A builder of small robot arms needs a hollow-shaft robot joint actuator: a closed rotary joint with its own drive electronics, angle sensing and holding brake. Its customers' hoses and cables snag when they hang outside the arm, so they must pass through the middle of the joint. The joint carries 10 kg at 0.5 m, holds it when power fails, and knows its output angle at switch-on without a homing move. It works in 25 °C air and is splashed during cleaning. Each of the two links carries off 2 W/K.

The fixed link has a socket of 92.5 mm bore, 13 mm deep. Its 5 mm floor has a 76 mm opening and twelve M4 screws on an 84 mm circle. The moving link has a 70 mm recess, 2 mm deep, with eight M4 screws and a 4 mm dowel on a 62 mm circle. Two 6.5 mm cables enter at the rear: one brings 48 V and earth, the other CAN and two 24 V stop channels. The robot's controller absorbs returned braking energy, up to 150 W a joint, at 54 V.

| Target | Value |
|---|---|
| Rated torque | 52 Nm, up to 208°/s for short runs |
| Continuous duty | 52 Nm at 120°/s |
| Peak torque | 107 Nm for 1.5 s |
| Emergency stop | 191 Nm |
| Tilting moment | 187 Nm |
| Play at output | 1 arcmin at most |
| Clear bore | 18 mm at least |
| Envelope, glands included | 115 mm diameter, 150 mm long |
| Mass | 3.2 kg at most |
| Supply | 48 V, 350 W at rated torque and full speed |
| Stop | either channel removes torque and applies the brake |
| Protection | IP65 |
| Volume | 1,000 a year |
| Unit cost | under 1,400 dollars |

The designer's answer:

**Torque in a 115 mm circle**

The load takes 10 × 9.81 × 0.5 = 49 Nm, close to the rated 52 Nm. The structure must also survive a 191 Nm stop and 187 Nm of tilt.

A direct drive fails on size. With an air gap at 40 mm radius and 100 mm of length, the continuous 52 Nm asks for 52 / (2π × 0.04² × 0.1) = 52 kPa of shear, well above the 20 to 30 kPa that an air-cooled motor can hold.

A planetary gear has to fit round the hole. A 32 mm sun in a 100 mm ring gives about 4.1 a stage, so three stages give only 70, and every mesh adds play. A strain wave gear gives the ratio in one mesh, and I choose that.

**A gear with an open middle**

A cup-shaped flexspline is bolted at its floor, inside its 49 mm bore. Twelve M3 screws on a 40 mm circle, with 3.3 kN each and 0.15 friction, would hold 12 × 3.3 × 0.15 × 20 = 119 Nm, short of the 191 Nm stop. A hat shape turns its brim outward to 90 mm, and the shaft's front bearing can sit inside the hat.

The flexspline has 200 teeth and is fixed. The circular spline has 202 and drives the output, so the ratio is 202 / 2 = 101. A ratio of 50 would need about 3 Nm of peak motor torque. At 101 it is 107 / (101 × 0.72) + 0.1 = 1.57 Nm, taking 72% efficiency and 0.1 Nm of seal drag.

The flexspline's 0.3 mm wall sees 191 / (2π × 0.02465² × 0.0003) = 167 MPa of shear in an emergency stop. It is 42CrMo4 from a quenched and tempered blank. The spline is ductile iron.

A bought cross roller bearing, 54 mm inside and 90 mm outside, carries the output. Its rim, the brim and the front shield form one stack under twelve M3 screws.

**Nested round the cables**

From the inside out there are a 20 mm clear bore, a 22 mm tube, a shaft bored to 23 mm, and 30 mm journals. The tube turns with the output, so the user's cables don't touch the fast shaft.

The shaft runs in two 6806 bearings. The front one is located in the shield. The rear one floats against a wave spring, so heat can lengthen the shaft.

The output face stands 12.4 mm ahead of the mounting face. The floor and M4 heads take 9 mm and the moving link's lip 2 mm, which leaves 1.4 mm.

**Motor and brake on the fast side**

The frameless motor is 70 mm across with a 20 mm stack. It gives 0.85 Nm rated: (0.85 − 0.1) × 101 × 0.72 = 54 Nm. Its peak of 1.6 Nm gives 109 Nm. At 208°/s it turns at 3,500 rpm, below its free speed of 4,100 rpm.

A brake on the output would have to hold 49 Nm itself. Behind the motor, a 1.5 Nm spring-applied brake holds 1.5 × 101 = 151.5 Nm.

**Both angles on one board**

An output encoder at the front would need its own board and a cable past the gear. Instead the tube carries the output's angle to the rear. Its magnetic ring lies inside the motor's ring, in one plane, and two chips on the drive board read them. That saves a board and its wiring, which the cost aim asks for.

The board is a ring of 82 mm in an 85 mm drum. With the cover's screws on a 92 mm circle, this sets the drum's 100 mm outside.

**Heat out, water out**

I estimate 100 W of loss in continuous duty. The front ring's collar covers 13.7 mm of the bearing's rim, with conducting paste, and leads heat into the fixed link. The output flange feeds the other link. Two silicone pads lead the board's heat into an aluminium carrier.

Lip seals close the output, the gear, the gap between shaft and tube, and the rear. O-rings close the fixed joints, except behind the circular spline, which gets flange sealant. An M10 port allows a leak test.

**Cut metal at 1,000 a year**

Die-cast housings would need a tool each, and their pilots and bearing seats would still be cut. At this volume and cost I turn front ring, housings, cover, shield, carrier and motor encoder hub from 6061. That asks for round shapes, with holes along the axis where possible. The outside aluminium pieces are anodised; the carrier stays bare to earth the board.

The flexspline's teeth are cut last, on a mandrel, because a later quench would move them by more than their 0.004 mm of backlash. The spline is turned, broached, ground and nickel plated. The cam shaft is turned from 42CrMo4, its journals ground and its ellipse milled true to them. The flange and the rotor spacer are turned C45, the tube 304 and the output encoder hub 303. Motor, brake, bearings and seals are bought.

**Leads and stopping**

Two M12 glands grip the cables. Motor leads pass the rear housing through a 17 × 9 mm window with their plugs on, then through notches in carrier and board. No actuator lead crosses the turning joint. Since the controller absorbs braking energy, the board has no brake resistor.

**Building and opening it**

1. Shrink the stator into the motor housing.
2. Slide flexspline, shield, sleeve and rotor over the shaft, and fit this group from the front.
3. Fit rear bearing and rear housing.
4. Add output bearing, spline, front ring and flange. Tighten the gear screws while turning the shaft, so that the bearing settles on the mesh.
5. Fit the tube, then brake, carrier, encoder hubs, board and cover.

For service, the glands are loosened and six screws free the cover; two of its holes are tapped M4 to jack it off. The output encoder's set screw can be reached only with the board out.

**Check against the brief**

- **Rated torque and speed:** to be tested; 54 Nm calculated.
- **Continuous duty:** to be tested; I estimate 60 °C at the housing. Links that shed only 1 W/K would add about 15 K, and the drive would cut back.
- **Peak:** to be tested; 109 Nm calculated. The drive allows 2 s.
- **Emergency stop:** to be tested. At 3.3 kN a screw and 0.15 friction, the gear screws hold 12 × 3.3 × 0.15 × 42 = 249 Nm. Oily faces at 0.1 would slip, so they are degreased before they meet. So are spline and flange, where the flange screws hold 16 × 3.3 × 0.15 × 31 = 246 Nm, but only 164 Nm if oily. The moving link's M4 screws would hold only 8 × 4 × 0.15 × 31 = 149 Nm in class 8.8, so the mounting sheet asks for class 12.9 and degreased faces: at 6.7 kN each they hold 8 × 6.7 × 0.15 × 31 = 249 Nm.
- **Tilt:** missed as yet, and to be tested once the bearing is settled; 187 Nm is the bearing's whole rating, so the payload's 98 N on top of it leaves no margin. On the 70 mm roller circle they add only 98 / (2 × 187 / 0.07) = 1.8%, so the maker must first be asked to rate this bearing for both together. Failing that, a stronger one within the same 90 mm is needed; if it is longer, hat, shaft and gear screws grow with it. The tilt adds 4 × 187 / (12 × 0.084) = 742 N to the worst gear screw.
- **Holding 10 kg:** met, 151.5 Nm against 49 Nm.
- **Angle at switch-on:** met within one turn; both encoders are absolute, but neither counts turns while the power is off.
- **Play:** to be tested; 0.004 mm at 25 mm radius is 0.55 arcmin.
- **Bore:** met, 20 mm.
- **Envelope:** met, 104 mm across the side plug and 134.9 mm long.
- **Mass:** met by estimate, 2.8 kg.
- **Supply:** 48 V met; 350 W to be tested. The shaft takes 0.815 Nm × 367 rad/s = 299 W, leaving 51 W for losses.
- **Stop channels:** not met until the board can drain the gate drivers' capacitor; then to be tested, each channel alone. The brake should bite in some 15 ms. Left to run down, the gate drivers' capacitor would let the motor hold torque for 40 to 160 ms more. In that time a faulty drive's 1.6 Nm, helped by the load, could overrun the 1.5 Nm brake, so either channel must also drain this capacitor, within 5 ms, by a circuit that the model lacks. From standstill the 10 kg then falls at most 9,810 × 0.015² / 2 = 1.1 mm before the brake bites. A faulty drive that pushes it down with 109 Nm for the first 5 ms adds at most 109 / (10 × 0.5) × 1,000 × 0.005 × 0.0125 = 1.4 mm.
- **Link and cable interfaces:** lengths met, with 13.5 mm of front pilot for the 13 mm socket and 5 mm of output pilot for the 2 mm recess; screw circles, dowel and 6.5 mm glands agree too. The fits aren't shown: both pilots are drawn at the links' own 92.5 and 70 mm, so their tolerances must be set to suit the builder's bores.
- **IP65:** to be tested.
- **Volume:** cut parts and bought kits suit 1,000 a year.
- **Cost:** not costed; cut housings, bought kits and the single board serve it, but quotes for them and for assembly must be added up against the 1,400 dollars.

The weak spots are flexspline life, which also depends on checking each blank lot's hardness, and cam centring. I estimate 0.017 mm of offset where about 0.02 mm is allowed, so every pilot is gauged. The flexspline stands between brake and load: if it tears, the 10 kg falls. An endurance test must set the hours after which it is replaced.

The model that follows doesn't have the maker's rating of the bearing for both loads, the flexspline's hours, the capacitor's drain, the pilots' fits or a cost sum yet; these five hold up its release.

design.py (build123d, millimetres) builds the pieces and their assembly, and ends with product, the parts list, where each made piece names the folder of its shop programs. Its other words: bodies: what moves as one, the first standing still; joins: how the copies of a body hold; joints: a tree, each at 0 in the pose drawn; couples: gears, screws, belts and cables; cables: drawn only; order: each copy with the way it comes from, and how far; show: about six seconds of the product at work; stands: false if it is held, hung or bolted down; mounted: what a wall, door or bench holds; bends: pressed aside as the other moves; part_of: the larger machine; yearly: how many are made in a year; spec: the ratings, loads, sizes and flows of such a product; drives: what moves each axis; tools: tool points with their payload; tolerances: datums, sizes and fits that matter, by piece. Part 1 of 2:

FILE: design.py
"""Hollow-shaft strain wave actuator: size 51 hat gear, ratio 101, with 48 V motor, brake, two encoders and drive.

Pieces are drawn about the actuator's axis, which is their z. A name that ends in _Z is a station on that axis,
from the black ring's face toward the cover; one that ends in _D is a diameter. Angles are seen from the rear:
0 to the right, 90 up.
"""
from math import cos, degrees, radians, sin, tan

from build123d import *


# Fits and edges
SLIP = 0.03                     # off the spigot of a pilot
CLOSE = 0.01                    # of a gauged pilot that centres the cam in the circular spline
TIGHT = 0.01                    # k5 seat of the located bearing
SHIELD_TIGHT = 0.03             # of the shield in the housing, whose pilot the stator's shrink fit opens
SHRINK = 0.08                   # of the stator in the housing; 0.02 of it is left at 95 C
SNUG = 0.02                     # off a ground seat that a ring is pushed on by hand
SEAL_OVER = 0.15                # a seal's rubber case over its bore
BOND = 0.04                     # on the diameter of a bonded seat
SEAM = 0.1                      # between two rims that must not take the screws' load
STACK_SEAM = 0.3                # the same beside the gear's stack, whose five heights add their scatter
EDGE = 0.3
LEAD = 0.5
M3_CLEAR, M3_CORE, M3_SINK_D, HEAD_SINK = 3.4, 2.5, 5.9, 3.2
M3_CONE_D, M3_CONE_HEAD_D = 6.8, 6.72       # countersink and head, ISO 10642
GEAR_HOLE_D = 3.5

# Outside
AXIS_HEIGHT = 50
RING_PILOT_D, BARREL_D, WAIST_D, DRUM_D = 92.5, 93.5, 88, 100
RING_STEP_Z, BARREL_Z, FLANK_Z, WAIST_Z, SPLIT_Z, DRUM_Z, COVER_Z, REAR_Z = 13.5, 22, 48, 51, 59.5, 74, 98, 104
COVER_CHAMFER = 1
COVER_PCD, COVER_SCREWS, COVER_FIRST, POCKET_W = 92, 6, 30, 6.2
GLAND_X, GLAND_Y, GLAND_AF, GLAND_LENGTH, GLAND_NUT_Z = 15, -27, 16, 18.5, 8.5
GLAND_D, GLAND_PITCH, GLAND_THREAD = 12, 1.5, 6.5       # M12 x 1.5 to EN 60423
INSERT_D, INSERT_L, CABLE_D = 11, 9, 6.5
PORT_Z, PORT_ANGLE, PORT_SEAT_R, PORT_SEAT_D, PLUG_AF, PLUG_HEAD = 85, 238, 49.2, 18, 15, 2.1
PORT_D, PORT_PITCH, PLUG_THREAD = 10, 1, 6              # M10 x 1 to ISO 261
TUBE_D, TUBE_BORE, TUBE_END_Z = 22, 20, 103.7
REAR_SEAL_D, SEAL_W, REAR_SEAL_Z = 29, 4, 99.5

# Strain wave gear, size 51, hat type
MODULE, FLEX_TEETH, RIGID_TEETH, PRESSURE_ANGLE, SHIFT, BACKLASH = 0.25, 200, 202, 30, 1, 0.004     # cam, bearing and splines are gauged and matched
RATIO = RIGID_TEETH / (RIGID_TEETH - FLEX_TEETH)
WAVE = MODULE * (RIGID_TEETH - FLEX_TEETH) / 2
FLEX_BORE, FLEX_WALL, FLEX_BEND, FLEX_TIP_D, FLEX_REAR_TIP_D = 49, 0.3, 1.5, 50.85, 50.65
FLEX_HRC = (36, 40)     # the flexspline's blank is quenched and tempered before it is cut; its teeth are cut last
FLEX_ROOT_R, RIGID_ROOT_R, GAP_MOUTH = 0.09, 0.08, 0.28     # the roots are fully round
CONING = 0.01       # the hat's wave grows by this a mm toward its mouth, and its teeth sink by as much
RIGID_TIP_D, RIGID_CLEAR_D, MESH_END_Z = 50.6, 51.8, 7.2
GEAR_D, BRIM_BORE, BRIM_PCD, BRIM_SCREWS = 90, 74, 84, 12
SPLINE_D, SPLINE_PILOT_D, SPLINE_PCD, SPLINE_SCREWS = 70, 54, 62, 16
GEAR_LENGTH, SPLINE_W, SPLINE_PILOT, DIAPHRAGM = 29.4, 7.5, 3, 0.35
BEARING_Z, BRIM_Z, SHIELD_Z, SHIELD_END_Z = 8, 25.6, 28, 31
SPLINE_Z = SHIELD_Z - GEAR_LENGTH
SPLINE_END_Z = SPLINE_Z + SPLINE_W
FLEX_Z, TEETH_END_Z, TEETH_RUNOUT = SPLINE_Z + 0.5, 8, 2
CAM_D, CAM_Z, CAM_W = 35.5, FLEX_Z + 0.2, 7.2
BALLS_Z = CAM_Z + CAM_W / 2
ROLLER_PCD, ROLLER_D, ROLLERS, ROLLER_Z = 70, 5, 40, 16.5

# Output and mounting faces
FLANGE_D, FLANGE_T, FLANGE_LIP, FLANGE_SINK, OUTPUT_HOLES = 74, 11, 3, 4.2, 8
OUTPUT_PILOT_D, OUTPUT_PILOT = 70, 5
FLANGE_Z = SPLINE_Z - FLANGE_T
OUTPUT_FIRST = 180 / SPLINE_SCREWS
OUTPUT_DOWEL_D, OUTPUT_DOWEL_ANGLE = 4, OUTPUT_FIRST + 3 * 360 / SPLINE_SCREWS
MOUNT_FIRST = 180 / BRIM_SCREWS
TUBE_COLLAR_D, TUBE_COLLAR, TUBE_NECK_D, TUBE_NECK, FLANGE_BORE = 44, 3, 24, 3, 24.4
TUBE_Z = FLANGE_Z + 0.2
TUBE_SEAT_Z = TUBE_Z + TUBE_COLLAR
TUBE_PCD, TUBE_SCREWS, TUBE_TAPPED, TUBE_DRILLED = 36, 6, 4, 5.5
OUTPUT_SEAL_D, OUTPUT_SEAL_Z, RING_BORE = 76, 2, 73

# O-rings and their grooves
CORD, GROOVE_W, GROOVE_DEPTH = 1, 1.5, 0.75
STACK_RING_D, FLANGE_RING_D, TUBE_RING_D, SPLIT_RING_D = 74, 52, 26, 82
STRETCH = 1.02      # a ring in a face clings to its groove's inner wall
COVER_RING_D, COVER_CORD, COVER_GROOVE_W, COVER_GROOVE_DEPTH = 82, 1.5, 2, 1.25
COVER_LEAD, COVER_LEAD_ANGLE = 1.5, 20

# Shaft and its bearings (6806)
SHAFT_BORE, JOURNAL_D, SEAT_D, BALL_W = 23, 30, 42, 7
COLLAR_D, COLLAR_END_Z, SHOULDER_D, ABUTMENT_D = 38, 7.8, 33, 39
FRONT_BALL_Z, REAR_BALL_Z = 12, 57
NOSE_SEAL_D, SLEEVE_D, GEAR_SEAL_Z = 28, 35, 26
NOSE_D, NOSE_Z = 47.5, 8.5
SNAP_D, SNAP_GROOVE_W, SNAP_T, SNAP_W = 43.2, 1.6, 1.5, 2.3     # groove and section of the snap ring Seeger SB 42 (INA BR42), which has no lugs
BALL_SHIM_BORE, BALL_SHIM_D, BALL_SHIM_T = 37, SEAT_D - SEAM, 0.2       # takes up the located bearing's end play
SNAP_Z = FRONT_BALL_Z - BALL_SHIM_T - SNAP_T
SNAP_END_Z = SNAP_Z + SNAP_GROOVE_W
SPRING_SQUEEZE, SPRING_T, SPRING_W, SPRING_WAVES = 0.3, 0.46, 3.4, 4
HUB_SEAT_D, HUB_SEAT_END_Z, FLATS_AF, FLATS_Z = 29.5, 75.5, 27.5, 68
NUT_THREAD_D, NUT_PITCH, RELIEF_D, RELIEF_W, SHIM_Z, SHIM_T, SHAFT_END_Z = 27, 1, 25.5, 2, 77.8, 0.5, 83
NUT_Z = SHIM_Z + SHIM_T
KEY_SLOT_W, KEY_SLOT_DEPTH = 3, 1.5

# Frameless motor 70 x 20
STATOR_D, STATOR_BORE, STACK_Z, STACK, SLOTS, POLES, AIR_GAP = 70, 42, 35.5, 20, 12, 10, 0.4
YOKE_D, TOOTH_W, COIL_R, COIL_W, COIL_H, END_TURN, LINK_RING_D = 64, 5.2, 24, 12.4, 7, 3, 67
STACK_END_Z = STACK_Z + STACK
STATOR_KEY_R, STATOR_KEY_ANGLE = 35.3, 120
WINDING_END_Z = STACK_END_Z + END_TURN + 0.5
ROTOR_Z, ROTOR_END_Z, ROTOR_IRON_D = STACK_Z - 0.5, STACK_END_Z + 0.5, 36

# Housings inside
STATOR_STOP_D, SPIGOT_D, SPLIT_GROOVE_Z = 68, 84, 57.5
SPLIT_PCD, SPLIT_SCREWS, SPLIT_SINK_D = 77, 8, 6.5
WALL_Z, WALL_END_Z, BOSS_D, BRAKE_ROOM_D, DRUM_BORE, CARRIER_Z = 60, 66, 47, 72, 85, 79.5
CARRIER_PCD, CARRIER_SCREWS, CARRIER_FIRST = 78.5, 4, 67.5
TAPPED, DRILLED = 8, 10         # depths of the blind M3 holes
DOWEL_D, DOWEL_L, DOWEL_DEPTH, DOWEL_ROOM, SPLIT_DOWEL_ANGLE, COVER_DOWEL_ANGLE = 2, 6, 4, 3, 202.5, 0
LEAD_ANGLE, LEAD_R, LEAD_SLOT_R, LEAD_SLOT_L, LEAD_SLOT_W, LINER_T = 22.5, 33, 35.5, 17, 9, 0.5
NOTCH_W, NOTCH_R, NOTCH_CORNER, NOTCH_LEAD_R = 13, 34.5, 2.5, 37
LID_Z, LID_BORE, LID_BOSS_D, LID_BOSS_Z, LID_GROOVE_Z, LID_LIP_D = 92, 80, 37, 94, 94.2, 28
JACK_D = 4
TAIL_BORE, TAIL_D, TAIL_W, TAIL_Z = 25, 32, 4, 94.5     # bearing 6705

# Spring-applied brake
BRAKE_D, BRAKE_BORE, BRAKE_PCD, BRAKE_SCREWS, BRAKE_FIRST = 62, 36, 55, 3, 90
MAGNET_H, ARMATURE_T, LINING_T, BRAKE_PLATE_T, BRAKE_PLAY, LINING_D = 7.5, 2, 2, 1.2, 0.1, 48
BRAKE_COIL_BORE, BRAKE_COIL_D, BRAKE_COIL_H = 40, 49, 5.5

# Encoders, carrier and board
TRACK_Z, TRACK_T = 85, 1.5      # 0.5 from the reading chips
MOTOR_TRACK_BORE, MOTOR_TRACK_D, OUTPUT_TRACK_BORE, OUTPUT_TRACK_D, TRACK_PLAY = 50.5, 64.5, 29.5, 44, 0.06
# Pole pairs and pole width of a ring's master track, and how far inside it the nonius track lies: as the reading chips have them
MOTOR_POLES, OUTPUT_POLES = (64, 1.5, 3.6), (32, 2, 4)      # iC-MU150, iC-MU200
CUP_Z, CUP_FLOOR_Z, CUP_BORE, SPANNER_PCD, SPANNER_HOLE_D = 81.5, 83.2, 47, 39, 3
DISC_Z, HUB_BOSS_D, SET_SCREW_Z, SET_SCREW_L, TUBE_FLAT_R, TUBE_FLAT_W = 83.8, 27, 88.3, 3, 10.6, 4
STOP_GROOVE_D, STOP_W, STOP_T, STOP_ROOM_D = 21.2, 1.75, 1.2, 25        # snap ring Seeger SW 22 (INA WR22), and the recess that shuts it in
STOP_D = STOP_GROOVE_D + 2 * STOP_W
WEB_END_Z, WEB_BORE, RIM_BORE, RIM_D, LAND_W, SCALLOP_W = 81, 34, 66, 78, 6, 6
BOARD_Z, BOARD_T, BOARD_D, BOARD_BORE, BOARD_HOLE_D = 88, 1.6, 82, 28, 2.7
BOARD_TOP_Z = BOARD_Z + BOARD_T
BOARD_PCD, BOARD_SCREWS, BOARD_FIRST = 72, 3, 45
PAD_ROOM, PAD_T, PAD_FROM, PAD_TO, PADS = 0.8, 1, 54, 156, 2       # a pad fills the bay between two of the board's screws
LUG_T, LUG_REACH, LUG_ANGLE, LUG_TURN = 0.6, 9.5, BOARD_FIRST + 240, 168
LINK_CAPS, CAP_ROOM_D, CAP_ROOM_Z = [(20, 16.5), (25, 6.5), (-20.5, -13)], 11.5, 101.5       # cans of 10 x 10.5

# Sockets: radius, angle, the way that the mouth faces (1 counter-clockwise), poles, family
MICRO_FIT = dict(pitch=3, ends=6.65, depth=10, height=4.6, out=7, inside=6.5)       # Molex Micro-Fit+
JST_GH = dict(pitch=1.25, ends=4.5, depth=4.2, height=4.2, out=2.4, inside=3)       # JST GH
PICO_LOCK = dict(pitch=1.5, ends=5.25, depth=6.1, height=2, out=2, inside=3.5)      # Molex Pico-Lock
SOCKETS = {"Power": (32, 187, 1, 2, MICRO_FIT), "Motor": (31.5, 84, -1, 3, MICRO_FIT), "Bus": (33.5, 327, -1, 6, JST_GH),
           "Brake": (35.5, 352, 1, 2, PICO_LOCK), "Sensor": (27, 345, 1, 2, JST_GH)}


def polar(radius, angle):
    return radius * cos(radians(angle)), radius * sin(radians(angle))


def circle_of(pcd, count, first=0):
    return [polar(pcd / 2, first + 360 * k / count) for k in range(count)]


def contour(corners):
    """Points (radius, z) of a turned contour. A corner is (diameter, z), or (diameter, z, chamfer)."""
    points = []
    for k, (d, z, *broken) in enumerate(corners):
        here = Vector(d / 2, z)
        if not broken:
            points.append((here.X, here.Y))
            continue
        for other in (corners[k - 1], corners[(k + 1) % len(corners)]):
            point = here + (Vector(other[0] / 2, other[1]) - here).normalized() * broken[0]
            points.append((point.X, point.Y))
    return points


def section(corners):
    """The half section of a turned piece."""
    with BuildSketch(Plane.XZ) as half:
        with BuildLine():
            Polyline(contour(corners), close=True)
        make_face()
    return half.sketch


def band(bore, outside, start, end, edge=0):
    """The half section of a plain ring, or of a groove."""
    corners = [(bore, start), (outside, start), (outside, end), (bore, end)]
    return section([(*corner, edge) for corner in corners] if edge else corners)


def stretched(ring_d):
    return round(ring_d * STRETCH, 1)


def face_groove(ring_d, face, into):
    """The half section of a groove for an O-ring in a face."""
    return band(stretched(ring_d), stretched(ring_d) + 2 * GROOVE_W, face, face + into * GROOVE_DEPTH)


def drill(places, d, start, end):
    """Flat-bottomed or through holes along z."""
    with Locations(*[(x, y, (start + end) / 2) for x, y in places]):
        Cylinder(d / 2, abs(end - start), mode=Mode.SUBTRACT)


def tap_blind(places, face, into, d=3, core=M3_CORE, tapped=TAPPED, drilled=DRILLED):
    """Tapped blind holes: the thread at its major diameter, and the core hole that runs on."""
    drill(places, d, face, face + into * tapped)
    drill(places, core, face, face + into * drilled)


def gap_points(teeth, way, root_r, backlash=0):
    """A tooth gap on +x, from mouth to mouth: straight flanks and a round root. It runs inward (way -1) or outward (1)."""
    x, y = polar(MODULE * (teeth / 2 + SHIFT), 90 / teeth)
    y, lean = y + backlash / 2, radians(PRESSURE_ANGLE - way * 90 / teeth)
    centre = x + way * (y / tan(lean) - root_r / sin(lean))
    flank = [(x - way * GAP_MOUTH, y + GAP_MOUTH * tan(lean)), (centre + way * root_r * sin(lean), root_r * cos(lean))]
    return [*((u, -v) for u, v in flank), (centre + way * root_r, 0), *reversed(flank)]


def tooth_gap(points, plane):
    with BuildSketch(plane) as gap:
        with BuildLine():
            ThreePointArc(*points[1:4])
            Polyline(points[3], points[4], points[0], points[1])
        make_face()
    return gap.sketch


def lead_slot(z, inset=0):
    """The window by which the motor's leads, with their plugs on, pass the rear housing's wall."""
    with BuildSketch(Plane.XY.offset(z)) as slot:
        with PolarLocations(LEAD_SLOT_R, 1, LEAD_ANGLE):
            SlotOverall(LEAD_SLOT_L - 2 * inset, LEAD_SLOT_W - 2 * inset, rotation=90)
    return slot.sketch


def lead_notch():
    """The notch by which the motor's and the brake's leads pass carrier and board."""
    with BuildSketch() as notch:
        with PolarLocations(NOTCH_R + 10, 1, LEAD_ANGLE):
            RectangleRounded(20, NOTCH_W, NOTCH_CORNER)
    return notch.sketch


BRIM_HOLES = circle_of(BRIM_PCD, BRIM_SCREWS)
MOUNT_HOLES = circle_of(BRIM_PCD, BRIM_SCREWS, MOUNT_FIRST)
SPLINE_HOLES = circle_of(SPLINE_PCD, SPLINE_SCREWS)
LOAD_HOLES = circle_of(SPLINE_PCD, OUTPUT_HOLES, OUTPUT_FIRST)
SPLIT_HOLES = circle_of(SPLIT_PCD, SPLIT_SCREWS)
BRAKE_HOLES = circle_of(BRAKE_PCD, BRAKE_SCREWS, BRAKE_FIRST)
CARRIER_HOLES = circle_of(CARRIER_PCD, CARRIER_SCREWS, CARRIER_FIRST)
BOARD_HOLES = circle_of(BOARD_PCD, BOARD_SCREWS, BOARD_FIRST)
COVER_HOLES = circle_of(COVER_PCD, COVER_SCREWS, COVER_FIRST)
JACK_HOLES = COVER_HOLES[::3]
TUBE_HOLES = circle_of(TUBE_PCD, TUBE_SCREWS)
SPANNER_HOLES = circle_of(SPANNER_PCD, 2)
GLAND_HOLES = [(-GLAND_X, GLAND_Y), (GLAND_X, GLAND_Y)]
OUTPUT_DOWEL = polar(SPLINE_PCD / 2, OUTPUT_DOWEL_ANGLE)
SPLIT_DOWEL = polar(SPLIT_PCD / 2, SPLIT_DOWEL_ANGLE)
COVER_DOWEL = polar(COVER_PCD / 2, COVER_DOWEL_ANGLE)
STATOR_KEY = polar(STATOR_KEY_R, STATOR_KEY_ANGLE)


def radial(radius, z):
    """A plane on the side port's line, facing outward, with its x along the axis."""
    return Plane((*polar(radius, PORT_ANGLE), z), x_dir=(0, 0, 1), z_dir=(*polar(1, PORT_ANGLE), 0))


# ---------------------------------------------------------------- housing

FRONT_RING = [(OUTPUT_SEAL_D, 0, LEAD), (RING_PILOT_D, 0, LEAD), (RING_PILOT_D, RING_STEP_Z), (BARREL_D, RING_STEP_Z),
              (BARREL_D, BARREL_Z - STACK_SEAM, LEAD), (GEAR_D + SLIP, BARREL_Z - STACK_SEAM, EDGE), (GEAR_D + SLIP, BEARING_Z),
              (RING_BORE, BEARING_Z, EDGE), (RING_BORE, OUTPUT_SEAL_Z + SEAL_W), (OUTPUT_SEAL_D, OUTPUT_SEAL_Z + SEAL_W)]


def make_front_ring():
    """The mounting face. Its collar takes the heat from the bearing's rim and leads it into the link."""
    with BuildPart() as part:
        revolve(section(FRONT_RING), Axis.Z)
        drill(BRIM_HOLES, M3_CLEAR, 0, BEARING_Z)
        drill(BRIM_HOLES, M3_SINK_D, 0, HEAD_SINK)
        drill(MOUNT_HOLES, 4, 0, BEARING_Z)     # M4 for the robot's link
    return part.part


GEAR_SEAT_D, STATOR_SEAT_D = GEAR_D + CLOSE, STATOR_D - SHRINK
MOTOR_HOUSING = [(GEAR_SEAT_D, BARREL_Z, LEAD), (BARREL_D, BARREL_Z, EDGE), (BARREL_D, FLANK_Z), (WAIST_D, WAIST_Z),
                 (WAIST_D, SPLIT_Z, LEAD), (SPIGOT_D, SPLIT_Z, LEAD), (SPIGOT_D, STACK_END_Z), (STATOR_SEAT_D, STACK_END_Z, LEAD),
                 (STATOR_SEAT_D, STACK_Z), (STATOR_STOP_D, STACK_Z), (STATOR_STOP_D, SHIELD_END_Z, EDGE), (GEAR_SEAT_D, SHIELD_END_Z)]


def make_motor_housing():
    with BuildPart() as part:
        revolve(section(MOTOR_HOUSING), Axis.Z)
        tap_blind(BRIM_HOLES, SHIELD_END_Z, 1, tapped=TAPPED + 1, drilled=DRILLED + 1)
        tap_blind(SPLIT_HOLES, STACK_END_Z, -1)
        drill([SPLIT_DOWEL], DOWEL_D, STACK_END_Z, STACK_END_Z - DOWEL_DEPTH)
        drill([STATOR_KEY], DOWEL_D, STACK_END_Z, STACK_END_Z - DOWEL_L)     # a pin keys the stator, its leads under the window
    return part.part


DRUM_MOUTH_D = DRUM_BORE + 2 * COVER_LEAD * tan(radians(COVER_LEAD_ANGLE))
REAR_HOUSING = [(SEAT_D + SLIP / 2, REAR_BALL_Z, LEAD), (STATOR_D, REAR_BALL_Z), (STATOR_D, STACK_END_Z, EDGE),
                (SPIGOT_D - CLOSE, STACK_END_Z, LEAD), (SPIGOT_D - CLOSE, SPLIT_Z + SEAM), (WAIST_D, SPLIT_Z + SEAM), (DRUM_D, DRUM_Z),
                (DRUM_D, COVER_Z, LEAD), (DRUM_MOUTH_D, COVER_Z), (DRUM_BORE, COVER_Z - COVER_LEAD), (DRUM_BORE, CARRIER_Z),
                (BRAKE_ROOM_D, CARRIER_Z, EDGE), (BRAKE_ROOM_D, WALL_END_Z), (SEAT_D + SLIP / 2, WALL_END_Z, LEAD)]


def make_rear_housing():
    """Flank and drum; the motor's rear bearing floats in its front wall."""
    with BuildPart() as part:
        revolve(section(REAR_HOUSING), Axis.Z)
        revolve(band(SPIGOT_D - 2 * GROOVE_DEPTH, SPIGOT_D, SPLIT_GROOVE_Z - GROOVE_W / 2, SPLIT_GROOVE_Z + GROOVE_W / 2), Axis.Z, mode=Mode.SUBTRACT)
        revolve(band(BOSS_D, STATOR_D, REAR_BALL_Z, WALL_Z), Axis.Z, mode=Mode.SUBTRACT)     # room for the windings
        drill(SPLIT_HOLES, M3_CLEAR, STACK_END_Z, WALL_END_Z)
        drill(SPLIT_HOLES, SPLIT_SINK_D, WALL_END_Z, CARRIER_Z)
        drill(BRAKE_HOLES, 3, WALL_Z, WALL_END_Z)
        tap_blind(CARRIER_HOLES, CARRIER_Z, -1)
        tap_blind(COVER_HOLES, COVER_Z, -1)
        drill([SPLIT_DOWEL], DOWEL_D + SEAM, STACK_END_Z, STACK_END_Z + DOWEL_ROOM)
        drill([COVER_DOWEL], DOWEL_D, COVER_Z, COVER_Z - DOWEL_DEPTH)
        extrude(lead_slot(STACK_END_Z), amount=CARRIER_Z - STACK_END_Z, mode=Mode.SUBTRACT)
        with BuildSketch(radial(PORT_SEAT_R, PORT_Z)):      # port for the leak test
            Circle(PORT_SEAT_D / 2)
        extrude(amount=2, mode=Mode.SUBTRACT)
        with BuildSketch(radial(PORT_SEAT_R, PORT_Z)):
            Circle(PORT_D / 2)
        extrude(amount=-8, mode=Mode.SUBTRACT)
    return part.part


REAR_COVER = [(LID_BORE, LID_Z), (DRUM_BORE - SLIP, LID_Z, LEAD), (DRUM_BORE - SLIP, COVER_Z), (DRUM_D, COVER_Z, EDGE),
              (DRUM_D, REAR_Z, COVER_CHAMFER), (REAR_SEAL_D, REAR_Z, EDGE), (REAR_SEAL_D, REAR_SEAL_Z), (LID_LIP_D, REAR_SEAL_Z),
              (LID_LIP_D, TAIL_Z + TAIL_W), (TAIL_D + SLIP, TAIL_Z + TAIL_W), (TAIL_D + SLIP, LID_BOSS_Z, LEAD), (LID_BORE, LID_BOSS_Z)]


def make_rear_cover():
    with BuildPart() as part:
        revolve(section(REAR_COVER), Axis.Z)
        revolve(band(DRUM_BORE - 2 * COVER_GROOVE_DEPTH, DRUM_BORE, LID_GROOVE_Z - COVER_GROOVE_W / 2, LID_GROOVE_Z + COVER_GROOVE_W / 2),
                Axis.Z, mode=Mode.SUBTRACT)
        revolve(band(LID_BOSS_D, LID_BORE, LID_BOSS_Z, COVER_Z), Axis.Z, mode=Mode.SUBTRACT)
        drill(LINK_CAPS, CAP_ROOM_D, COVER_Z, CAP_ROOM_Z)       # room for the link's capacitors
        with BuildSketch(Plane.XY.offset(REAR_Z)):      # screw pockets, open to the rim
            with PolarLocations(COVER_PCD / 2 + 5, COVER_SCREWS, COVER_FIRST):
                SlotCenterToCenter(10, POCKET_W)
        extrude(amount=-HEAD_SINK, mode=Mode.SUBTRACT)
        drill(COVER_HOLES, M3_CLEAR, COVER_Z, REAR_Z)
        drill(JACK_HOLES, JACK_D, COVER_Z, REAR_Z)      # two of them are tapped M4, to jack the cover off
        drill(GLAND_HOLES, GLAND_D, COVER_Z, REAR_Z)
        drill([COVER_DOWEL], DOWEL_D + SEAM, COVER_Z, COVER_Z + DOWEL_ROOM)
    return part.part


SHIELD_D = GEAR_SEAT_D + SHIELD_TIGHT
FRONT_SHIELD = [(SEAT_D, NOSE_Z, LEAD), (NOSE_D, NOSE_Z, LEAD), (NOSE_D, SHIELD_Z), (SHIELD_D, SHIELD_Z, EDGE),
                (SHIELD_D, SHIELD_END_Z, LEAD), (SEAT_D, SHIELD_END_Z, LEAD), (SEAT_D, GEAR_SEAL_Z), (ABUTMENT_D, GEAR_SEAL_Z),
                (ABUTMENT_D, FRONT_BALL_Z + BALL_W), (SEAT_D, FRONT_BALL_Z + BALL_W)]


def make_front_shield():
    """Holds the located bearing, in a K6 seat, and the seal between gear and motor"""
    with BuildPart() as part:
        revolve(section(FRONT_SHIELD), Axis.Z)
        revolve(band(ABUTMENT_D, SNAP_D, SNAP_Z, SNAP_END_Z), Axis.Z, mode=Mode.SUBTRACT)
        revolve(face_groove(STACK_RING_D, SHIELD_Z, 1), Axis.Z, mode=Mode.SUBTRACT)
        revolve(face_groove(STACK_RING_D, SHIELD_END_Z, -1), Axis.Z, mode=Mode.SUBTRACT)
        drill(BRIM_HOLES, M3_CLEAR, SHIELD_Z, SHIELD_END_Z)
    return part.part


# ---------------------------------------------------------------- gear

FLEX_D = FLEX_BORE + 2 * FLEX_WALL
FLEXSPLINE = [(FLEX_BORE, FLEX_Z), (FLEX_TIP_D, FLEX_Z, EDGE), (FLEX_TIP_D, BALLS_Z), (FLEX_REAR_TIP_D, TEETH_END_Z),
              (FLEX_D, TEETH_END_Z + TEETH_RUNOUT), (FLEX_D, BRIM_Z), (GEAR_D, BRIM_Z, EDGE), (GEAR_D, SHIELD_Z, EDGE),
              (BRIM_BORE, SHIELD_Z, EDGE), (BRIM_BORE, BRIM_Z + DIAPHRAGM, 1), (FLEX_BORE, BRIM_Z + DIAPHRAGM)]
FLEX_GAP = gap_points(FLEX_TEETH, -1, FLEX_ROOT_R)      # in the plane of the balls


def make_flexspline():
    """Fitted, it is sprung oval by one module a side and so meshes; it is drawn round, as it is cut"""
    with BuildPart() as part:
        with BuildSketch(Plane.XZ) as half:
            with BuildLine():
                Polyline(contour(FLEXSPLINE), close=True)
            make_face()
            for d, z, radius in ((FLEX_D, BRIM_Z, FLEX_BEND), (FLEX_BORE, BRIM_Z + DIAPHRAGM, FLEX_BEND + FLEX_WALL)):
                fillet(half.vertices().sort_by_distance((d / 2, z))[0], radius)
        revolve(axis=Axis.Z)
        drill(BRIM_HOLES, GEAR_HOLE_D, BRIM_Z, SHIELD_Z)
        relieved = Plane((0, 0, BALLS_Z), x_dir=(1, 0, -CONING), z_dir=(CONING, 0, 1))
        gap = extrude(tooth_gap(FLEX_GAP, relieved), amount=TEETH_END_Z + TEETH_RUNOUT - BALLS_Z, both=True, mode=Mode.PRIVATE)
        with PolarLocations(0, FLEX_TEETH, 180 / FLEX_TEETH):
            add(gap, mode=Mode.SUBTRACT)
    return part.part


SPLINE_PILOT_Z, RIGID_CHAMFER_Z = SPLINE_END_Z + SPLINE_PILOT, MESH_END_Z + (RIGID_CLEAR_D - RIGID_TIP_D) / 2
CIRCULAR_SPLINE = [(RIGID_TIP_D, SPLINE_Z), (SPLINE_D, SPLINE_Z, LEAD), (SPLINE_D, SPLINE_END_Z, EDGE), (SPLINE_PILOT_D - CLOSE, SPLINE_END_Z),
                   (SPLINE_PILOT_D - CLOSE, SPLINE_PILOT_Z, EDGE), (RIGID_CLEAR_D, SPLINE_PILOT_Z), (RIGID_CLEAR_D, RIGID_CHAMFER_Z),
                   (RIGID_TIP_D, MESH_END_Z)]
RIGID_GAP = gap_points(RIGID_TEETH, 1, RIGID_ROOT_R, BACKLASH)


def make_circular_spline():
    """The gear's output; its teeth are chamfered at the end that enters, and the output seal runs on its rim"""
    with BuildPart() as part:
        revolve(section(CIRCULAR_SPLINE), Axis.Z)
        drill(SPLINE_HOLES, GEAR_HOLE_D, SPLINE_Z, SPLINE_END_Z)
        gap = extrude(tooth_gap(RIGID_GAP, Plane.XY.offset(SPLINE_Z)), amount=SPLINE_W + SPLINE_PILOT, dir=(0, 0, 1), mode=Mode.PRIVATE)
        with PolarLocations(0, RIGID_TEETH):
            add(gap, mode=Mode.SUBTRACT)
    return part.part


CAM_END_Z, CAM_BLANK_D = CAM_Z + CAM_W, CAM_D + 2 * WAVE + 0.5
JOURNAL_END_Z, FRONT_SEAT_D, REAR_SEAT_D = REAR_BALL_Z + BALL_W - 0.2, JOURNAL_D + TIGHT, JOURNAL_D - SNUG
CAM_AXES = (CAM_D / 2 + WAVE, CAM_D / 2 - WAVE - BOND / 2)      # the bearing bears on the long axis; the bond fills the rest
CAM_SHAFT = [(NOSE_SEAL_D, CAM_Z, EDGE), (CAM_BLANK_D, CAM_Z, 0.8), (CAM_BLANK_D, CAM_END_Z), (COLLAR_D, CAM_END_Z), (COLLAR_D, COLLAR_END_Z, EDGE),
             (SHOULDER_D, COLLAR_END_Z), (SHOULDER_D, FRONT_BALL_Z), (FRONT_SEAT_D, FRONT_BALL_Z), (FRONT_SEAT_D, ROTOR_Z - 1),
             (REAR_SEAT_D, ROTOR_Z - LEAD), (REAR_SEAT_D, JOURNAL_END_Z - 1), (HUB_SEAT_D - SLIP, JOURNAL_END_Z),
             (HUB_SEAT_D - SLIP, HUB_SEAT_END_Z, EDGE), (NUT_THREAD_D, HUB_SEAT_END_Z),
             (NUT_THREAD_D, SHAFT_END_Z, 0.7), (SHAFT_BORE, SHAFT_END_Z, EDGE), (SHAFT_BORE, CAM_Z + SEAL_W), (NOSE_SEAL_D, CAM_Z + SEAL_W)]


def make_cam_shaft():
    """Motor shaft and elliptical cam in one"""
    with BuildPart() as part:
        revolve(section(CAM_SHAFT), Axis.Z)
        revolve(band(RELIEF_D, NUT_THREAD_D, HUB_SEAT_END_Z, HUB_SEAT_END_Z + RELIEF_W), Axis.Z, mode=Mode.SUBTRACT)
        with BuildSketch(Plane.XY.offset(CAM_Z)):
            Circle(COLLAR_D / 2)
            Ellipse(*CAM_AXES, mode=Mode.SUBTRACT)
        extrude(amount=CAM_W, mode=Mode.SUBTRACT)
        with BuildSketch(Plane.XY.offset(FLATS_Z)):     # flats that drive the brake's hub
            Circle(COLLAR_D / 2)
            Rectangle(COLLAR_D + 2, FLATS_AF - SLIP, mode=Mode.SUBTRACT)
        extrude(amount=HUB_SEAT_END_Z - FLATS_Z, mode=Mode.SUBTRACT)
        with BuildSketch(Plane.XY.offset(SHAFT_END_Z)):     # slots for the tube key that holds the shaft while its nut is tightened
            Rectangle(COLLAR_D, KEY_SLOT_W)
        extrude(amount=-KEY_SLOT_DEPTH, mode=Mode.SUBTRACT)
    return part.part


OUTPUT_FLANGE = [(TUBE_COLLAR_D, FLANGE_Z, EDGE), (OUTPUT_PILOT_D, FLANGE_Z, LEAD), (OUTPUT_PILOT_D, FLANGE_Z + OUTPUT_PILOT),
                 (FLANGE_D, FLANGE_Z + OUTPUT_PILOT, EDGE), (FLANGE_D, SPLINE_Z + FLANGE_LIP, EDGE), (SPLINE_D + SLIP, SPLINE_Z + FLANGE_LIP, EDGE),
                 (SPLINE_D + SLIP, SPLINE_Z), (FLANGE_BORE, SPLINE_Z, EDGE), (FLANGE_BORE, TUBE_SEAT_Z, EDGE), (TUBE_COLLAR_D, TUBE_SEAT_Z)]


def make_output_flange():
    """Closes the gear, and takes the next link, clear of the mounting screws' heads, on a pilot, 8 x M4 (10 deep at most) and a dowel"""
    with BuildPart() as part:
        revolve(section(OUTPUT_FLANGE), Axis.Z)
        revolve(face_groove(FLANGE_RING_D, SPLINE_Z, -1), Axis.Z, mode=Mode.SUBTRACT)
        revolve(face_groove(TUBE_RING_D, TUBE_SEAT_Z, 1), Axis.Z, mode=Mode.SUBTRACT)
        drill(SPLINE_HOLES, M3_CLEAR, FLANGE_Z, SPLINE_Z)
        drill(SPLINE_HOLES, M3_SINK_D, FLANGE_Z, FLANGE_Z + FLANGE_SINK)
        drill(LOAD_HOLES, 4, FLANGE_Z, SPLINE_Z)
        drill([OUTPUT_DOWEL], OUTPUT_DOWEL_D, FLANGE_Z, SPLINE_Z)
        tap_blind(TUBE_HOLES, TUBE_SEAT_Z, 1, tapped=TUBE_TAPPED, drilled=TUBE_DRILLED)
    return part.part


THROUGH_TUBE = [(TUBE_BORE, TUBE_Z, 2 * LEAD), (TUBE_COLLAR_D - SNUG, TUBE_Z, EDGE), (TUBE_COLLAR_D - SNUG, TUBE_SEAT_Z, EDGE),
                (TUBE_NECK_D, TUBE_SEAT_Z), (TUBE_D, TUBE_SEAT_Z + TUBE_NECK), (TUBE_D, TUBE_END_Z, EDGE), (TUBE_BORE, TUBE_END_Z, EDGE)]


def make_through_tube():
    """Screwed to the output by its collar; a snap ring's groove and a flat place the encoder's hub"""
    with BuildPart() as part:
        revolve(section(THROUGH_TUBE), Axis.Z)
        revolve(band(STOP_GROOVE_D, TUBE_D, DISC_Z, DISC_Z + STOP_T + SEAM), Axis.Z, mode=Mode.SUBTRACT)
        with BuildSketch(radial(TUBE_FLAT_R, SET_SCREW_Z)):
            Rectangle(TUBE_FLAT_W, TUBE_D)
        extrude(amount=1, mode=Mode.SUBTRACT)
        with Locations(*[Location((*place, TUBE_Z), (180, 0, 0)) for place in TUBE_HOLES]):
            CounterSinkHole(M3_CLEAR / 2, M3_CONE_D / 2, TUBE_COLLAR, 90)
    return part.part


# ---------------------------------------------------------------- rear end

ROTOR_SPACER = [(JOURNAL_D + SEAM, ROTOR_END_Z), (SHOULDER_D, ROTOR_END_Z), (SHOULDER_D, REAR_BALL_Z), (JOURNAL_D + SEAM, REAR_BALL_Z)]


def make_rotor_spacer():
    with BuildPart() as part:
        revolve(section(ROTOR_SPACER), Axis.Z)
    return part.part


MOTOR_HUB = [(NUT_THREAD_D, NUT_Z), (SHOULDER_D, NUT_Z, EDGE), (SHOULDER_D, CUP_Z), (MOTOR_TRACK_D, CUP_Z, EDGE), (MOTOR_TRACK_D, TRACK_Z),
             (MOTOR_TRACK_BORE - TRACK_PLAY, TRACK_Z), (MOTOR_TRACK_BORE - TRACK_PLAY, TRACK_Z + 1.2, EDGE), (CUP_BORE, TRACK_Z + 1.2),
             (CUP_BORE, CUP_FLOOR_Z), (NUT_THREAD_D, CUP_FLOOR_Z)]


def make_motor_encoder_hub():
    """Also the nut that clamps bearings, sleeve, rotor and brake hub against the shaft's shoulder; the shim under it sets its reading gap."""
    with BuildPart() as part:
        revolve(section(MOTOR_HUB), Axis.Z)
        drill(SPANNER_HOLES, SPANNER_HOLE_D, CUP_Z, CUP_FLOOR_Z)
    return part.part


OUTPUT_HUB = [(STOP_ROOM_D, DISC_Z), (OUTPUT_TRACK_D, DISC_Z, EDGE), (OUTPUT_TRACK_D, TRACK_Z), (OUTPUT_TRACK_BORE - BOND, TRACK_Z),
              (OUTPUT_TRACK_BORE - BOND, TRACK_Z + 1.2, EDGE), (HUB_BOSS_D, TRACK_Z + 1.2), (HUB_BOSS_D, TAIL_Z - LEAD, EDGE),
              (TAIL_BORE - SLIP / 2, TAIL_Z - LEAD), (TAIL_BORE - SLIP / 2, TAIL_Z + TAIL_W, LEAD), (TUBE_D + SLIP, TAIL_Z + TAIL_W, EDGE),
              (TUBE_D + SLIP, DISC_Z + STOP_T, EDGE), (STOP_ROOM_D, DISC_Z + STOP_T)]


def make_output_encoder_hub():
    """Stops on the tube's snap ring, which sets its reading gap. Its set screw, on the tube's flat, is tightened before the board goes on."""
    with BuildPart() as part:
        revolve(section(OUTPUT_HUB), Axis.Z)
        with BuildSketch(radial(0, SET_SCREW_Z)):
            Circle(3 / 2)
        extrude(amount=HUB_BOSS_D / 2 + 1, mode=Mode.SUBTRACT)
    return part.part


CARRIER = [(WEB_BORE, CARRIER_Z, EDGE), (DRUM_BORE - SEAM, CARRIER_Z, EDGE), (DRUM_BORE - SEAM, WEB_END_Z, EDGE), (RIM_D, WEB_END_Z),
           (RIM_D, BOARD_Z), (RIM_BORE, BOARD_Z), (RIM_BORE, WEB_END_Z), (WEB_BORE, WEB_END_Z, EDGE)]
LAND_CUTTER_D = 8
LAND_HALF = degrees((LAND_W + LAND_CUTTER_D) / BOARD_PCD)
LANDS = [BOARD_FIRST + 360 * k / BOARD_SCREWS for k in range(BOARD_SCREWS)]
# From and to which angle the rim is lowered; the first land runs on past the notch
LOWERED = [(start + LAND_HALF, end - LAND_HALF) for start, end in zip(LANDS, [*LANDS[1:], 360 + LEAD_ANGLE - 10])]


def make_carrier():
    """Dust wall behind the brake, seat of the board, and its heat path. Its rim stands unbroken between the leads and the encoder's hub."""
    with BuildPart() as part:
        revolve(section(CARRIER), Axis.Z)
        with BuildSketch(Plane.XY.offset(BOARD_Z)):
            for start, end in LOWERED:
                with BuildLine(mode=Mode.PRIVATE) as path:
                    CenterArc((0, 0), BOARD_PCD / 2, start, end - start)
                SlotArc(path.edge(), LAND_CUTTER_D)
        extrude(amount=-PAD_ROOM, mode=Mode.SUBTRACT)
        extrude(lead_notch(), amount=BOARD_Z, mode=Mode.SUBTRACT)
        with BuildSketch(Plane.XY.offset(WEB_END_Z)):       # room for the screws' heads
            with PolarLocations(CARRIER_PCD / 2 + 5, CARRIER_SCREWS, CARRIER_FIRST):
                SlotCenterToCenter(10, SCALLOP_W)
        extrude(amount=BOARD_Z - WEB_END_Z, mode=Mode.SUBTRACT)
        drill(CARRIER_HOLES, M3_CLEAR, CARRIER_Z, WEB_END_Z)
        drill(BOARD_HOLES, 2.5, CARRIER_Z, BOARD_Z)
    return part.part


def make_drive_board():
    with BuildPart() as part:
        with BuildSketch():
            Circle(BOARD_D / 2)
            Circle(BOARD_BORE / 2, mode=Mode.SUBTRACT)
            add(lead_notch(), mode=Mode.SUBTRACT)
            with Locations(*BOARD_HOLES):
                Circle(BOARD_HOLE_D / 2, mode=Mode.SUBTRACT)
        extrude(amount=BOARD_T)
    return part.part


def make_thermal_pad():
    with BuildPart() as part:
        revolve(band(RIM_BORE, RIM_D, 0, PAD_T), Axis.Z, PAD_TO - PAD_FROM)
    return part.part


# ---------------------------------------------------------------- bought parts

def make_cap_screw(d, length):
    """ISO 4762."""
    head_d, key = {2.5: (4.5, 2), 3: (5.5, 2.5)}[d]
    with BuildPart() as part:
        revolve(section([(0, -length), (d, -length, 0.12 * d), (d, 0), (head_d, 0), (head_d, d, 0.09 * d), (0, d)]), Axis.Z)
        with BuildSketch(Plane.XY.offset(d)):
            RegularPolygon(key / 2, 6, major_radius=False)
        extrude(amount=-0.55 * d, mode=Mode.SUBTRACT)
    return part.part


def make_board_screw():
    """ISO 7380 M2.5 x 6."""
    with BuildPart() as part:
        revolve(section([(0, -6), (2.5, -6, EDGE), (2.5, 0), (4.7, 0), (4.7, 0.3), (3.9, 0.9), (2, 1.35), (0, 1.35)]), Axis.Z)
        with BuildSketch(Plane.XY.offset(1.35)):
            RegularPolygon(0.75, 6, major_radius=False)
        extrude(amount=-0.9, mode=Mode.SUBTRACT)
    return part.part


def make_tube_screw():
    """ISO 10642 M3 x 6."""
    with BuildPart() as part:
        revolve(section([(0, -6), (3, -6, EDGE), (3, -1.86), (M3_CONE_HEAD_D, 0), (0, 0)]), Axis.Z)
        with BuildSketch():
            RegularPolygon(1, 6, major_radius=False)
        extrude(amount=-1.3, mode=Mode.SUBTRACT)
    return part.part


def make_set_screw():
    """ISO 4026 M3 x 3."""
    with BuildPart() as part:
        revolve(section([(0, -SET_SCREW_L), (3, -SET_SCREW_L, 0.36), (3, 0), (0, 0)]), Axis.Z)
        with BuildSketch():
            RegularPolygon(0.75, 6, major_radius=False)
        extrude(amount=-1.2, mode=Mode.SUBTRACT)
    return part.part


def make_dowel():
    with BuildPart() as part:
        revolve(section([(0, 0), (DOWEL_D, 0, 0.2), (DOWEL_D, DOWEL_L, 0.2), (0, DOWEL_L)]), Axis.Z)
    return part.part

def make_o_ring(bore, cord):
    with BuildPart() as part:
        Torus((bore + cord) / 2, cord / 2)
    return part.part


def make_lip_seal(shaft, outside):
    """Its closed face is at z = SEAL_W, and its lip points to z = 0."""
    case = outside + SEAL_OVER
    with BuildPart() as part:
        revolve(section([(case, 0, EDGE), (case, SEAL_W), (shaft + 0.1, SEAL_W), (shaft + 0.1, SEAL_W - 0.5), (shaft + 1, SEAL_W - 1.2),
                         (shaft - 0.3, 1.2), (shaft + 0.8, 0.5), (shaft + 2.2, 0.5), (shaft + 2.6, SEAL_W - 1.1), (outside - 2, SEAL_W - 1.1),
                         (outside - 2, 0)]), Axis.Z)
    return part.part


def make_ball_ring(bore, outside, width, outer=False):
    """The inner ring of a sealed deep groove bearing, or its outer ring with the seals and the balls, these as one ring"""
    pitch_d, ball_d, wall = (bore + outside) / 2, 0.29 * (outside - bore), 0.28 * (outside - bore)
    with BuildPart() as part:
        if outer:
            revolve(band(outside - wall, outside, 0, width, EDGE), Axis.Z)
            for z in (0.3, width - 0.7):
                revolve(band(bore + wall + SEAM, outside - wall / 2, z, z + 0.4), Axis.Z)
        else:
            revolve(band(bore, bore + wall, 0, width, EDGE), Axis.Z)
        with Locations((0, 0, width / 2)):
            Torus(pitch_d / 2, ball_d / 2 + (0 if outer else 0.02), mode=Mode.ADD if outer else Mode.SUBTRACT)
    return part.part


def make_flexible_bearing():
    """As it sits on the cam."""
    race, balls = 1.3, 23
    pitch_r, ball_d = (CAM_D + FLEX_BORE) / 4, 4.8
    with BuildPart() as part:
        with BuildSketch():
            for r, mode in ((FLEX_BORE / 2, Mode.ADD), (FLEX_BORE / 2 - race, Mode.SUBTRACT), (CAM_D / 2 + race, Mode.ADD), (CAM_D / 2, Mode.SUBTRACT)):
                Ellipse(r + WAVE, r - WAVE, mode=mode)
        extrude(amount=CAM_W)
        for k in range(balls):
            angle = 360 * k / balls
            with Locations((0, 0, CAM_W / 2)), PolarLocations(pitch_r + WAVE * cos(radians(2 * angle)), 1, angle):
                Sphere(ball_d / 2, rotation=(0, 90, 0))
    return part.part


RACE = ROLLER_D / 2 ** 0.5       # from a roller's centre to the root of the vee


def make_roller_outer_ring():
    """With the rollers drawn in one with it"""
    bore = ROLLER_PCD + 1
    mouth = RACE - (bore - ROLLER_PCD) / 2
    with BuildPart() as part:
        revolve(section([(bore, BEARING_Z), (GEAR_D, BEARING_Z, LEAD), (GEAR_D, BRIM_Z, LEAD), (BRIM_BORE, BRIM_Z), (bore, BRIM_Z - 1.5),
                         (bore, ROLLER_Z + mouth - SEAM), (ROLLER_PCD + 2 * (RACE - SEAM), ROLLER_Z), (bore, ROLLER_Z - mouth + SEAM)]), Axis.Z)
        revolve(face_groove(STACK_RING_D, BEARING_Z, 1), Axis.Z, mode=Mode.SUBTRACT)
        revolve(face_groove(STACK_RING_D, BRIM_Z, -1), Axis.Z, mode=Mode.SUBTRACT)
        drill(BRIM_HOLES, GEAR_HOLE_D, BEARING_Z, BRIM_Z)
        for first, lean in ((0, 45), (360 / ROLLERS, -45)):     # the rollers lean in turn
            with Locations((0, 0, ROLLER_Z)), PolarLocations(ROLLER_PCD / 2, ROLLERS // 2, first):
                Cylinder(ROLLER_D / 2, ROLLER_D - 0.4, rotation=(0, lean, 0))
    return part.part


def make_roller_inner_ring():
    rim, root = ROLLER_PCD - 1, RACE + SLIP
    mouth = root - (ROLLER_PCD - rim) / 2
    with BuildPart() as part:
        revolve(section([(SPLINE_PILOT_D, SPLINE_END_Z, LEAD), (rim, SPLINE_END_Z, EDGE), (rim, ROLLER_Z - mouth), (ROLLER_PCD - 2 * root, ROLLER_Z),
                         (rim, ROLLER_Z + mouth), (rim, BRIM_Z - 1, EDGE), (SPLINE_PILOT_D, BRIM_Z - 1, LEAD)]), Axis.Z)
        drill(SPLINE_HOLES, 3, SPLINE_END_Z, SPLINE_END_Z + 7.5)
    return part.part


def make_plain_ring(bore, outside, width, edge=0, arc=360):
    with BuildPart() as part:
        revolve(band(bore, outside, 0, width, edge), Axis.Z, arc)
    return part.part


def make_wave_spring():
    """Between the floating bearing and the brake. It is 3 high when free, and drawn only a little higher than it sits"""
    rise = (WALL_END_Z - REAR_BALL_Z - BALL_W + SPRING_SQUEEZE - SPRING_T) / 2
    with BuildPart() as part:
        for angle in [7.5 * k for k in range(1, 48)]:
            centre = (*polar((SEAT_D - SPRING_W) / 2 - SEAM, angle), rise * sin(radians(SPRING_WAVES * angle)))
            with BuildSketch(Plane(centre, x_dir=(*polar(1, angle), 0), z_dir=(*polar(1, angle + 90), 0))):
                Rectangle(SPRING_W, SPRING_T)
        loft()
    return part.part


def make_slot_liner():
    with BuildPart() as part:
        extrude(lead_slot(WALL_Z - LEAD), amount=WALL_END_Z - WALL_Z + LEAD)
        extrude(lead_slot(WALL_Z - LEAD, LINER_T), amount=WALL_END_Z - WALL_Z + LEAD, mode=Mode.SUBTRACT)
    return part.part


def make_stator():
    with BuildPart() as part:
        with BuildSketch():
            Circle(STATOR_BORE / 2 + 1.5)       # tooth shoes
            with PolarLocations(STATOR_BORE / 2, SLOTS, 180 / SLOTS):
                Rectangle(6, 2, mode=Mode.SUBTRACT)
            Circle(STATOR_BORE / 2, mode=Mode.SUBTRACT)
            with PolarLocations((STATOR_BORE + STATOR_D) / 4, SLOTS):
                Rectangle((STATOR_D - STATOR_BORE) / 2 - 2, TOOTH_W)
        extrude(amount=STACK)
        revolve(band(YOKE_D, STATOR_D, 0, STACK, EDGE), Axis.Z)
        drill([STATOR_KEY], DOWEL_D + SEAM, 0, STACK)       # keyway behind a tooth
    return part.part


def make_winding():
    """A coil on each tooth, and the ring that links them."""
    with BuildPart() as part:
        for k in range(SLOTS):
            way = polar(1, 360 * k / SLOTS)
            with BuildSketch(Plane((COIL_R * way[0], COIL_R * way[1], STACK / 2), x_dir=(0, 0, 1), z_dir=(*way, 0))):
                RectangleRounded(STACK + 2 * END_TURN, COIL_W, END_TURN)
                Rectangle(STACK, TOOTH_W, mode=Mode.SUBTRACT)
            extrude(amount=COIL_H)
        revolve(band(2 * COIL_R + 10, LINK_RING_D + 1, STACK + END_TURN - 0.5, WINDING_END_Z - STACK_Z), Axis.Z)
    return part.part


def make_rotor():
    length = ROTOR_END_Z - ROTOR_Z
    with BuildPart() as part:
        with BuildSketch(Plane.XY.offset(0.5)):     # magnets
            Circle(STATOR_BORE / 2 - AIR_GAP)
            with PolarLocations(STATOR_BORE / 2, POLES):
                Rectangle(8, 1.6, mode=Mode.SUBTRACT)
            Circle(ROTOR_IRON_D / 2 - 0.5, mode=Mode.SUBTRACT)
        extrude(amount=STACK)
        revolve(band(JOURNAL_D, ROTOR_IRON_D, 0, length, EDGE), Axis.Z)
    return part.part


LINING_Z = WALL_END_Z + MAGNET_H + ARMATURE_T + BRAKE_PLAY


def make_brake_body():
    """Magnet body, armature, pillars and pressure plate, as released."""
    armature_z, plate_z = WALL_END_Z + MAGNET_H, LINING_Z + LINING_T + BRAKE_PLAY
    with BuildPart() as part:
        revolve(band(BRAKE_BORE, BRAKE_D, WALL_END_Z, armature_z, EDGE), Axis.Z)
        revolve(band(BRAKE_COIL_BORE, BRAKE_COIL_D, armature_z - BRAKE_COIL_H, armature_z), Axis.Z, mode=Mode.SUBTRACT)
        revolve(band(BRAKE_BORE, BRAKE_D - 1, armature_z, armature_z + ARMATURE_T), Axis.Z)
        revolve(band(BRAKE_BORE, BRAKE_D - 1, plate_z, plate_z + BRAKE_PLATE_T), Axis.Z)
        with BuildSketch(Plane.XY.offset(armature_z + ARMATURE_T)):
            with PolarLocations(BRAKE_PCD / 2, BRAKE_SCREWS, BRAKE_FIRST + 60):
                Circle(2.2)
        extrude(amount=LINING_T + 2 * BRAKE_PLAY)
        drill(BRAKE_HOLES, M3_CLEAR, WALL_END_Z, armature_z)
        drill(BRAKE_HOLES, SPLIT_SINK_D, armature_z, plate_z + BRAKE_PLATE_T)
    return part.part


def make_brake_disc():
    """Lining and hub; the hub's bore has two flats. The lining floats on the hub's splines, and is drawn in one with it"""
    hub_z = REAR_BALL_Z + BALL_W
    with BuildPart() as part:
        revolve(band(HUB_SEAT_D, SHOULDER_D, hub_z, SHIM_Z, EDGE), Axis.Z)
        revolve(band(SHOULDER_D - 1, LINING_D, LINING_Z, LINING_Z + LINING_T), Axis.Z)
        with BuildSketch(Plane.XY.offset(FLATS_Z + 0.5)):
            Circle(HUB_SEAT_D / 2 + 0.5)
            Rectangle(COLLAR_D, FLATS_AF, mode=Mode.SUBTRACT)
        extrude(amount=HUB_SEAT_END_Z - FLATS_Z)
    return part.part


def hexagon_head(af, start, end, chamfer_d, bore=0):
    """A hexagon with its corners turned off, and chamfered toward the top."""
    with BuildPart() as head:
        revolve(section([(bore, start), (1.11 * af, start), (1.11 * af, end - (1.11 * af - chamfer_d) / 3), (chamfer_d, end), (bore, end)]), Axis.Z)
        with BuildSketch(Plane.XY.offset(start)):
            RegularPolygon(af / 2, 6, major_radius=False)
        extrude(amount=end - start, mode=Mode.INTERSECT)
    return head.part


def make_gland():
    """Body and cap nut."""
    neck_d, nut_d, crown_d, mouth_d, hex_h, nut_hex_z, dome_z = 14.6, 15.4, 11.4, 9, 3, 11, 14.6
    insert_end = GLAND_NUT_Z + INSERT_L
    with BuildPart() as part:
        with BuildSketch(Plane.XZ):
            with BuildLine():
                stem = Polyline(contour([(crown_d, GLAND_LENGTH), (mouth_d, GLAND_LENGTH, EDGE), (mouth_d, insert_end), (INSERT_D, insert_end),
                                         (INSERT_D, GLAND_NUT_Z), (mouth_d, GLAND_NUT_Z), (mouth_d, -GLAND_THREAD, EDGE),
                                         (GLAND_D, -GLAND_THREAD, LEAD), (GLAND_D, 1), (neck_d, 1), (neck_d, GLAND_NUT_Z), (nut_d, GLAND_NUT_Z),
                                         (nut_d, dome_z + 0.5)]))
                TangentArc(stem @ 1, stem @ 0, tangent=(0, 1))
            make_face()
        revolve(axis=Axis.Z)
        add(hexagon_head(GLAND_AF, 0, hex_h, GLAND_AF - 0.2, GLAND_D - 1))
        add(hexagon_head(GLAND_AF, nut_hex_z, dome_z, GLAND_AF - 0.2, GLAND_D))
        revolve(band(GLAND_D, GLAND_D + 2 * GROOVE_W, 0, GROOVE_DEPTH), Axis.Z, mode=Mode.SUBTRACT)
    return part.part


def make_port_plug():
    with BuildPart() as part:
        add(hexagon_head(PLUG_AF, 0, PLUG_HEAD, PLUG_AF - 0.2))
        revolve(section([(0, -PLUG_THREAD), (PORT_D, -PLUG_THREAD, LEAD), (PORT_D, 0), (0, 0)]), Axis.Z)
        revolve(band(PORT_D, PORT_D + 2 * GROOVE_W, 0, GROOVE_DEPTH), Axis.Z, mode=Mode.SUBTRACT)
    return part.part


def make_earth_lug():
    with BuildPart() as part:
        with BuildSketch():
            Circle(2.8)
            Rectangle(LUG_REACH, 2.4, align=(Align.MIN, Align.CENTER))
            Circle(BOARD_HOLE_D / 2, mode=Mode.SUBTRACT)
        extrude(amount=LUG_T)
        with Locations((LUG_REACH - 2.25, 0, 1.6)):
            Cylinder(1.5, 4.5, rotation=(0, 90, 0))
    return part.part


def make_connector(name, plug=False):
    """A side-entry socket with its mouth toward +x, or the keyed plug that sits in it."""
    poles, family = SOCKETS[name][3:]
    width, depth, height = family["ends"] + family["pitch"] * (poles - 1), family["depth"], family["height"]
    with BuildPart() as part:
        if plug:
            with Locations(((depth + family["out"]) / 2, 0, height / 2 + 0.1)):
                Box(family["out"], width - 1, height - 0.2)
        else:
            with Locations((0, 0, height / 2)):
                Box(depth, width, height)
        with BuildSketch(Plane.YZ.offset(depth / 2)) as nose:       # one corner is cut off as the key
            with Locations((0, height / 2)):
                Rectangle(width - 2, 2 * height / 3)
            chamfer(nose.vertices().group_by(Axis.Y)[0].sort_by(Axis.X)[0], height / 5)
        extrude(amount=-family["inside"], mode=Mode.ADD if plug else Mode.SUBTRACT)
        barb, tail = depth / 2 - 0.45 * family["inside"], depth / 2 + family["out"]
        latch = [(tail, height - 0.5), (tail, height + 1), (barb - 1.2, height + 1), (barb - 1.2, height + 0.6), (barb - 0.4, height + 0.1),
                 (barb - 0.05, height + 0.1), (barb - 0.05, height + 0.55), (tail - 0.8, height + 0.55), (tail - 0.8, height - 0.5)]
        with BuildSketch(Plane.XZ):
            Polygon(*(latch if plug else [(barb, height), (barb + 1.2, height), (barb, height + 0.45)]), align=None)
        extrude(amount=1, both=True)
    return part.part


# ---------------------------------------------------------------- places and leads

AXIS = Plane((0, 0, AXIS_HEIGHT), x_dir=(0, 1, 0), z_dir=(1, 0, 0)).location


def at(z, place=(0, 0), turn=0):
    return AXIS * Location((*place, z), (0, 0, turn))


def flipped(z, place=(0, 0)):
    return AXIS * Location((*place, z), (180, 0, 0))


def socket_seat(name):
    radius, angle, way = SOCKETS[name][:3]
    return Location((*polar(radius, angle), BOARD_TOP_Z), (0, 0, angle + 90 * way))


def point(x, y, z):
    """A point of the actuator in the product's frame."""
    return [round(v, 2) for v in (z, x, AXIS_HEIGHT + y)]


def through(*stations):
    """Stations (x, y, z, heading) of a lead; a heading is "rear", "front", or an angle in the board's plane."""
    ways = {"rear": (0, 0, 1), "front": (0, 0, -1)}
    headings = [ways.get(s[3]) or (*polar(1, s[3]), 0) for s in stations]
    return [["housing", point(*s[:3]), [round(v, 3) for v in (h[2], h[0], h[1])]] for s, h in zip(stations, headings)]


def terminal(name, pole):
    """The station at which a lead enters its plug."""
    radius, angle, way, poles, family = SOCKETS[name]
    entry = socket_seat(name) * Pos(family["depth"] / 2 + family["out"], family["pitch"] * (pole - (poles - 1) / 2), family["height"] / 2)
    return (*entry.position, angle - 90 * way)


def in_notch(across, radius):
    return tuple((Rot(0, 0, LEAD_ANGLE) * Pos(radius, across)).position)[:2]


def from_motor(across, radius):
    """Stations of a lead from the winding, through the window and outward into the notches."""
    inner, outer = in_notch(across, LEAD_R), in_notch(across, radius)
    return (*inner, WINDING_END_Z, "rear"), (*inner, WALL_END_Z, "rear"), (*outer, CARRIER_Z - 1, "rear"), (*outer, BOARD_Z - 1, "rear")


def from_brake(across, radius):
    """The same from the brake's side."""
    outer = in_notch(across, radius)
    return (*in_notch(across, BRAKE_D / 2 - 0.5), WALL_END_Z + 4, LEAD_ANGLE), (*outer, CARRIER_Z - 1, "rear"), (*outer, BOARD_Z - 1, "rear")
